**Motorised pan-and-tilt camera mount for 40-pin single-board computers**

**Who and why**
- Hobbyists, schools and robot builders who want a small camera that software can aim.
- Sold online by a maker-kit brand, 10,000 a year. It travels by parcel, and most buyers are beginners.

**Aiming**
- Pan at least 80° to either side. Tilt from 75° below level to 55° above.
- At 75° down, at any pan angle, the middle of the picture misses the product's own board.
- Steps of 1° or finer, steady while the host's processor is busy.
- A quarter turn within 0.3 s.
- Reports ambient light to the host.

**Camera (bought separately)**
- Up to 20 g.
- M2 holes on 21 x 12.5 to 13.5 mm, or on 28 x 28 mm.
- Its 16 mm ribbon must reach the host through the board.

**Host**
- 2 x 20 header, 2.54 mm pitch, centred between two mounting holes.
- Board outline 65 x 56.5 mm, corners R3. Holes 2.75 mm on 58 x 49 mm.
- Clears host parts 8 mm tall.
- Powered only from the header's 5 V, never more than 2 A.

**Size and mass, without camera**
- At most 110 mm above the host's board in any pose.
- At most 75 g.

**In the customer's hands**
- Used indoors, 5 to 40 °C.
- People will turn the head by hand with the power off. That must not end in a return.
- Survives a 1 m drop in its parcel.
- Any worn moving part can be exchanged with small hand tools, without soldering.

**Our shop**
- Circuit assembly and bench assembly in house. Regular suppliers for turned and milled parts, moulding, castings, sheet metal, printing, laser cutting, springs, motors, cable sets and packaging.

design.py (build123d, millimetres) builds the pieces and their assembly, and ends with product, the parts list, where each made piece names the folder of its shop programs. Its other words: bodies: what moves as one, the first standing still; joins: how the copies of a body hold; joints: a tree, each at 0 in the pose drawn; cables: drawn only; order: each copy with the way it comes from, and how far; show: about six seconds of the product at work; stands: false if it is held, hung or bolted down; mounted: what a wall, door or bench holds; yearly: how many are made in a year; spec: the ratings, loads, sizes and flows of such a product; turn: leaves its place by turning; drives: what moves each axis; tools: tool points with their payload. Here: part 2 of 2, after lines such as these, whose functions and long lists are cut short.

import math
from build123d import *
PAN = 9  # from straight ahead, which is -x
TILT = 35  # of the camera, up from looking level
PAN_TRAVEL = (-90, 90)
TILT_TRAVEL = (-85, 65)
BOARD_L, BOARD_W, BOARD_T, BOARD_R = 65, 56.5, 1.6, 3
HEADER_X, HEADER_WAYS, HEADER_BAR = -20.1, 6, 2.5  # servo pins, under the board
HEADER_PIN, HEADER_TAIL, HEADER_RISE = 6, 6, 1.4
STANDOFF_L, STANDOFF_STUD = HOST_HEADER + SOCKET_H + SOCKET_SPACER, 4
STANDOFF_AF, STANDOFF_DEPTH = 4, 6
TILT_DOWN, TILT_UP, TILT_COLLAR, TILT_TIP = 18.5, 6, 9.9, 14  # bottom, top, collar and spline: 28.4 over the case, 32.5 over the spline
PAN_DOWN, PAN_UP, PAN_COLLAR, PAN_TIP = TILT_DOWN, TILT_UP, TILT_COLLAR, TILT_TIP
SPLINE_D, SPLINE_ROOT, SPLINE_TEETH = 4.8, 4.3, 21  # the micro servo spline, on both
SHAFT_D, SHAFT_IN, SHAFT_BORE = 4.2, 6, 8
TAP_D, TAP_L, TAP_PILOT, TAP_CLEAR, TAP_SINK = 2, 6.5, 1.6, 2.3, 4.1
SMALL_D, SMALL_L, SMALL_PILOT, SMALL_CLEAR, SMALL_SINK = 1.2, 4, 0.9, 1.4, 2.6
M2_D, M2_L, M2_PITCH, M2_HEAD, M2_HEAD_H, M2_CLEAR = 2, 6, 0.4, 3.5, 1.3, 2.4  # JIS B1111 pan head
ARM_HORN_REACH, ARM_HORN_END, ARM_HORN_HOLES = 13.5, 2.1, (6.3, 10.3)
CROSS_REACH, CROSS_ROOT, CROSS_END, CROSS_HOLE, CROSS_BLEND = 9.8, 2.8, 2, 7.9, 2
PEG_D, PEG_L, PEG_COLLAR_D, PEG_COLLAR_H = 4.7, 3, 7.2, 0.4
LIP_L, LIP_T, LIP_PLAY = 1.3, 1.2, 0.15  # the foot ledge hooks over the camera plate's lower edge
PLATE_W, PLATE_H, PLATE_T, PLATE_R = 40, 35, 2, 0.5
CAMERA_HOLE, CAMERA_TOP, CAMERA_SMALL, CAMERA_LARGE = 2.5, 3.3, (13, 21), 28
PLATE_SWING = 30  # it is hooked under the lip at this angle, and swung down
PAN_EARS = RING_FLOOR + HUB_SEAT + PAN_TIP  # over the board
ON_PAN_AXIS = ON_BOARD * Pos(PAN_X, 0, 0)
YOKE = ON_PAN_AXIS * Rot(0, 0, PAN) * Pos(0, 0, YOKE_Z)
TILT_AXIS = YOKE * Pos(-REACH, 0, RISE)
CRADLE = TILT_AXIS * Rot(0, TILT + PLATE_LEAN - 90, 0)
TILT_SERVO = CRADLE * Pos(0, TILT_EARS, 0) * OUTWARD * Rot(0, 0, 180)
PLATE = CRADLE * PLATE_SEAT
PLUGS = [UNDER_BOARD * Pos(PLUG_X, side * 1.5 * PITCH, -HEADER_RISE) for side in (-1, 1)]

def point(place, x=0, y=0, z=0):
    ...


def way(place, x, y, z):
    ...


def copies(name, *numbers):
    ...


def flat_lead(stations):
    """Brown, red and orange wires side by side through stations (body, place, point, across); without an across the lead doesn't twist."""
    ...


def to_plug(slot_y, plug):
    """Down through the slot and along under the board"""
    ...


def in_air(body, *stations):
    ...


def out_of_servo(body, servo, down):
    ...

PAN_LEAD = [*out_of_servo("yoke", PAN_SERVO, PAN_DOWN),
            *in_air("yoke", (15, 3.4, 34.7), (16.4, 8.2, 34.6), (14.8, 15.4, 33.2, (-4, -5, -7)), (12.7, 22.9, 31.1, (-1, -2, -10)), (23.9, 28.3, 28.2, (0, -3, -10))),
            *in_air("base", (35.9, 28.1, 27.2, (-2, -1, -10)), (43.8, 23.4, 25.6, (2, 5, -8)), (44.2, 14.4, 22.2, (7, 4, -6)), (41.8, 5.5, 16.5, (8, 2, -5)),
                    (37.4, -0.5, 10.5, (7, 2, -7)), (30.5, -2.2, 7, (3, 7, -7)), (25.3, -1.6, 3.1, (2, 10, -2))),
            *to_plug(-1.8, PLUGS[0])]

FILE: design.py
# The tilt lead turns inside the circle that its servo's ear sweeps, and drops to the band in front of the pan servo, below the cradle's sweep.
# It runs back loose beside the horn arm, so that the loop behind the head gives the 5 mm that looking up takes.
TILT_LEAD = [*out_of_servo("cradle", TILT_SERVO, TILT_DOWN),
             ("cradle", CRADLE, (-10.3, -7.5, -1.7), (3, -2, 10)),
             ("yoke", TILT_AXIS, (5.7, 2.4, -12.3), (-10, 0, -2)), ("yoke", TILT_AXIS, (10.5, 6.8, -12.3), (0, 0, -1)),
             ("yoke", TILT_AXIS, (15.5, 10.9, -10.5)), ("yoke", TILT_AXIS, (24, 11.5, -6.5)),
             *in_air("yoke", (7.5, 10.9, 41.1, (0, 2, -10)), (18.2, 8, 40.8, (2, 5, -8)), (29.2, 5.1, 38.1, (3, 9, -3))),
             *in_air("base", (50, 0.4, 15, (4, 9, 0)), (52.5, -3, 7.5, (4, 8, -4)),
                     (48, -5.8, 3.4, (1, 10, 0)), (40, -4.3, 3, (2, 10, 1)), (31.5, -0.6, 3.8, (3, 10, 0)), (26.2, 3, 2.7)),
             *to_plug(4.3, PLUGS[1])]

MG90S = "hobby servo MG90S, micro 13 g, metal gears, potentiometer, 4.8 V 0.18 N m"
HORN_SPLINE = f"for the {SPLINE_TEETH}-tooth {SPLINE_D} mm micro spline"
SOCKET = "stacking pin socket 2x20, 2.54 mm pitch, 13.5 high, 3 A"
HEADER = "pin header 1x6, 2.54 mm pitch, right angle, surface mount, 3 A"
HEADER_PINS = copies("Servo header pin", *range(1, HEADER_WAYS + 1))
M2_SCREW = {"bought": "pan head screw JIS B1111 M2x6", "material": "steel", "finish": "nickel", "grams": 0.2,
            "threads": [{"male": True, "d": M2_D, "pitch": M2_PITCH, "from": [0, 0, 0], "to": [0, 0, -M2_L]}]}
M2_NUT = {"bought": "ISO4032 M2"}
TAPPING = {"bought": f"TAPPING {TAP_D}x{TAP_L}"}
ACROSS, BACK_ACROSS, UP, DOWN = way(YOKE, 0, 1, 0), way(YOKE, 0, -1, 0), [0, 0, 1], [0, 0, -1]

product = {
    "name": "Servo pan-tilt camera HAT",
    "yearly": 10000,
    "pieces": {
        "Circuit board": {"folder": "board", "material": "FR4", "finish": "#14508c plastic"},
        "Base": {"folder": "base", "material": "ABS", "finish": "black plastic"},
        "Yoke horn half": {"folder": "yoke_horn_half", "material": "ABS", "finish": "black plastic"},
        "Yoke peg half": {"folder": "yoke_peg_half", "material": "ABS", "finish": "black plastic"},
        "Cradle": {"folder": "cradle", "material": "ABS", "finish": "black plastic"},
        "Camera plate": {"folder": "camera_plate", "material": "acrylic", "finish": "#08080a plastic"},
        # Each horn is the one packed with its own servo, so that the splines match
        "Cross horn": {"bought": f"servo horn, cross, {2 * CROSS_REACH:g} across, {HORN_SPLINE}", "material": "acetal (POM)", "finish": "black plastic", "grams": 0.4},
        "Arm horn": {"bought": f"servo horn, single arm of {ARM_HORN_REACH}, {HORN_SPLINE}", "material": "acetal (POM)", "finish": "white plastic", "grams": 0.2},
        "Pan servo case": {"bought": MG90S, "material": "ABS", "finish": "#16248c plastic", "grams": 11.9},
        "Pan servo case screws": {"bought": MG90S, "material": "steel", "finish": "nickel", "grams": 0.07},
        "Pan servo output": {"bought": MG90S, "material": "brass", "finish": "nickel", "grams": 1,
                             "threads": [{"male": False, "d": M2_D, "pitch": M2_PITCH, "from": [0, 0, PAN_TIP], "to": [0, 0, PAN_TIP - SHAFT_BORE]}]},
        "Tilt servo case": {"bought": MG90S, "material": "ABS", "finish": "#16248c plastic", "grams": 11.9},
        "Tilt servo case screws": {"bought": MG90S, "material": "steel", "finish": "nickel", "grams": 0.07},
        "Tilt servo output": {"bought": MG90S, "material": "brass", "finish": "nickel", "grams": 1,
                              "threads": [{"male": False, "d": M2_D, "pitch": M2_PITCH, "from": [0, 0, TILT_TIP], "to": [0, 0, TILT_TIP - SHAFT_BORE]}]},
        "Host socket": {"bought": SOCKET, "material": "PBT-GF30", "finish": "black plastic", "grams": 3},
        "Host socket pins": {"bought": SOCKET, "material": "phosphor bronze", "finish": "tin", "grams": 1.8},
        "Servo header": {"bought": HEADER, "material": "PA6-GF30", "finish": "black plastic", "grams": 0.15},
        "Servo header pin": {"bought": HEADER, "material": "brass", "finish": "tin", "grams": 0.05},
        "Servo plug": {"bought": "servo plug JR, 3-way, 2.54 mm pitch, 3 A", "material": "PA6", "finish": "black plastic", "grams": 0.4},  # comes on its servo's lead
        "Base screw": M2_SCREW,
        "Base nut": M2_NUT,
        "Standoff": {"bought": f"male-female hexagon standoff M2 x {STANDOFF_L:g} + {STANDOFF_STUD}, {STANDOFF_AF} across flats, brass", "material": "brass", "finish": "brass", "grams": 1.8,
                     "threads": [{"male": True, "d": M2_D, "pitch": M2_PITCH, "from": [0, 0, 0], "to": [0, 0, -STANDOFF_STUD]},
                                 {"male": False, "d": M2_D, "pitch": M2_PITCH, "from": [0, 0, STANDOFF_L], "to": [0, 0, STANDOFF_L - STANDOFF_DEPTH]}]},
        "Standoff screw": M2_SCREW,
        "Standoff nut": M2_NUT,
        "Horn screw": {"bought": f"TAPPING {SMALL_D}x{SMALL_L}"},
        "Pan shaft screw": M2_SCREW,
        "Tilt shaft screw": M2_SCREW,
        "Yoke screw": TAPPING,
        "Ear screw": TAPPING,
    },
    "bodies": {
        "base": ["Circuit board-1"],
        "yoke": ["Yoke horn half-1", "Yoke peg half-1", "Pan servo case-1", "Pan servo case screws-1", *copies("Yoke screw", 1, 2), "Arm horn-1",
                 *copies("Horn screw", 5, 6), "Tilt shaft screw-1", "Tilt servo output-1"],
        "cradle": ["Cradle-1", "Camera plate-1", "Tilt servo case-1", "Tilt servo case screws-1", *copies("Ear screw", 1, 2)],
    },
    # The ranges are the controller's, and the only stops are inside the servos. The head is free from -95 to 74, over half a spline tooth past each end.
    "joints": [
        {"name": "pan", "type": "hinge", "on": "base", "moves": "yoke", "at": point(ON_PAN_AXIS, z=PAN_EARS - PAN_UP), "axis": [0, 0, 1], "range": [a - PAN for a in PAN_TRAVEL]},
        {"name": "tilt", "type": "hinge", "on": "yoke", "moves": "cradle", "at": point(TILT_AXIS), "axis": ACROSS, "range": [a - TILT for a in TILT_TRAVEL]},
    ],
    "drives": [  # rated: a third of the stall torque
        {"joint": "pan", "by": ["Pan servo case-1", "Pan servo output-1"], "rated": 0.06, "peak": 0.18, "speed": 500},
        {"joint": "tilt", "by": ["Tilt servo case-1", "Tilt servo output-1"], "rated": 0.06, "peak": 0.18, "speed": 500},
    ],
    "tools": [{"on": "Camera plate-1", "at": point(PLATE, PLATE_H - CAMERA_TOP - CAMERA_SMALL[0], 0, PLATE_T), "payload_kg": 0.02}],
    "joins": [
        ["Host socket pins-1", "Circuit board-1", "solder"],
        *[[pin, "Circuit board-1", "solder"] for pin in HEADER_PINS],
        *[[f"Servo plug-{n // 3 + 1}", pin, "press"] for n, pin in enumerate(HEADER_PINS)],  # sprung contacts grip the pins and pull off by hand
        ["Camera plate-1", "Cradle-1", "snap"],  # the ribs set its lean; lip and barbs keep it on them
        *[[half, "Pan servo case-1", "clamp"] for half in ("Yoke horn half-1", "Yoke peg half-1")],
    ],
    # Supply: 5 V, 1.6 A with both servos stalled, from pins 2 and 4 of the host's header through a limiter of 1.7 A; 3.3 V, 20 mA, from the board's regulator.
    # Pan servo, 0.8 A: channel 1 of the PCA9685, by the pan lead and Servo plug-1.
    # Tilt servo, 0.8 A: channel 0 of the PCA9685, by the tilt lead and Servo plug-2.
    # Each servo reads its own potentiometer. The light sensor sits on the board's I2C bus. There is no brake or stop button.
    "cables": [*flat_lead(PAN_LEAD), *flat_lead(TILT_LEAD)],
    "order": [
        {"put": ["Circuit board-1"]},
        {"put": ["Host socket-1", "Host socket pins-1"], "from": DOWN, "travel": 15},
        {"put": ["Servo header-1", *HEADER_PINS], "from": DOWN, "travel": 15},
        # Each servo is driven to its angle before its spline goes into the horn, at the nearest tooth; the controller trims the rest.
        # The base is screwed down while only the narrow pan servo stands on it, so that a straight driver reaches all four screws
        {"group": "turntable", "steps": [
            {"put": ["Base-1"]},
            {"put": ["Cross horn-1"], "from": UP, "travel": 12},
            {"put": copies("Horn screw", 1, 2, 3, 4), "from": DOWN, "travel": 10},
            {"put": ["Pan servo case-1", "Pan servo case screws-1", "Pan servo output-1"], "from": UP, "travel": 15},
            {"put": ["Pan shaft screw-1"], "from": DOWN, "travel": 15},
        ]},
        {"put": ["@turntable"], "from": UP, "travel": 20},
        {"put": copies("Base screw", 1, 2, 3, 4), "from": UP, "travel": 40},
        {"put": copies("Base nut", 1, 2, 3, 4), "from": DOWN, "travel": 15},
        {"put": copies("Standoff", 1, 2), "from": DOWN, "travel": 10},
        {"put": copies("Standoff screw", 1, 2), "from": UP, "travel": 10},
        {"group": "driven arm", "steps": [
            {"put": ["Yoke horn half-1"]},
            {"put": ["Arm horn-1"], "from": ACROSS, "travel": 10},
            {"put": copies("Horn screw", 5, 6), "from": BACK_ACROSS, "travel": 10},
            {"put": ["Tilt servo case-1", "Tilt servo case screws-1", "Tilt servo output-1"], "from": BACK_ACROSS, "travel": 35},
            {"put": ["Tilt shaft screw-1"], "from": ACROSS, "travel": 12},
        ]},
        {"put": ["@driven arm"], "from": ACROSS, "travel": 25},
        {"put": ["Yoke peg half-1"], "from": BACK_ACROSS, "travel": 20},
        {"put": copies("Yoke screw", 1, 2), "from": BACK_ACROSS, "travel": 22},
        {"put": ["Cradle-1"], "path": [way(CRADLE, 0, -PEG_L, 0), way(CRADLE, 0, 0, 25)]},
        {"put": copies("Ear screw", 1, 2), "from": ACROSS, "travel": 25},
        # Each plug is first passed down through the slot with its lead
        *[{"put": [plug], "path": [[HEADER_PIN + 0.3, 0, 0], [0, 0, -10]]} for plug in copies("Servo plug", 1, 2)],
        {"put": ["Camera plate-1"], "turn": {"at": point(PLATE, LIP_L, 0, PLATE_T), "axis": BACK_ACROSS, "angle": PLATE_SWING},
         "path": [way(PLATE * Rot(0, -PLATE_SWING, 0), LIP_L + 0.2, 0, 0), way(CRADLE, 0, 0, 15)]},
        {"put": copies("Standoff nut", 1, 2), "from": DOWN, "travel": 6},
    ],
    "show": [
        {"move": {"tilt": -TILT}, "seconds": 0.8},
        {"move": {"pan": 80 - PAN}, "seconds": 1},
        {"move": {"pan": -80 - PAN, "tilt": 15 - TILT}, "seconds": 1.6},
        {"move": {"pan": -PAN, "tilt": -45 - TILT}, "seconds": 1},
        {"move": {"pan": 35 - PAN, "tilt": 60 - TILT}, "seconds": 1.1},
        {"move": {"pan": 0, "tilt": 0}, "seconds": 0.7},
    ],
    "stands": False,
    "mounted": ["Host socket-1", *copies("Standoff", 1, 2)],
    "spec": {"grams": 67,  # an estimate
             "volts": 5, "size": [None, BOARD_W, None], "mates": [["Camera plate-1", f"holes {CAMERA_LARGE}"]]},
}
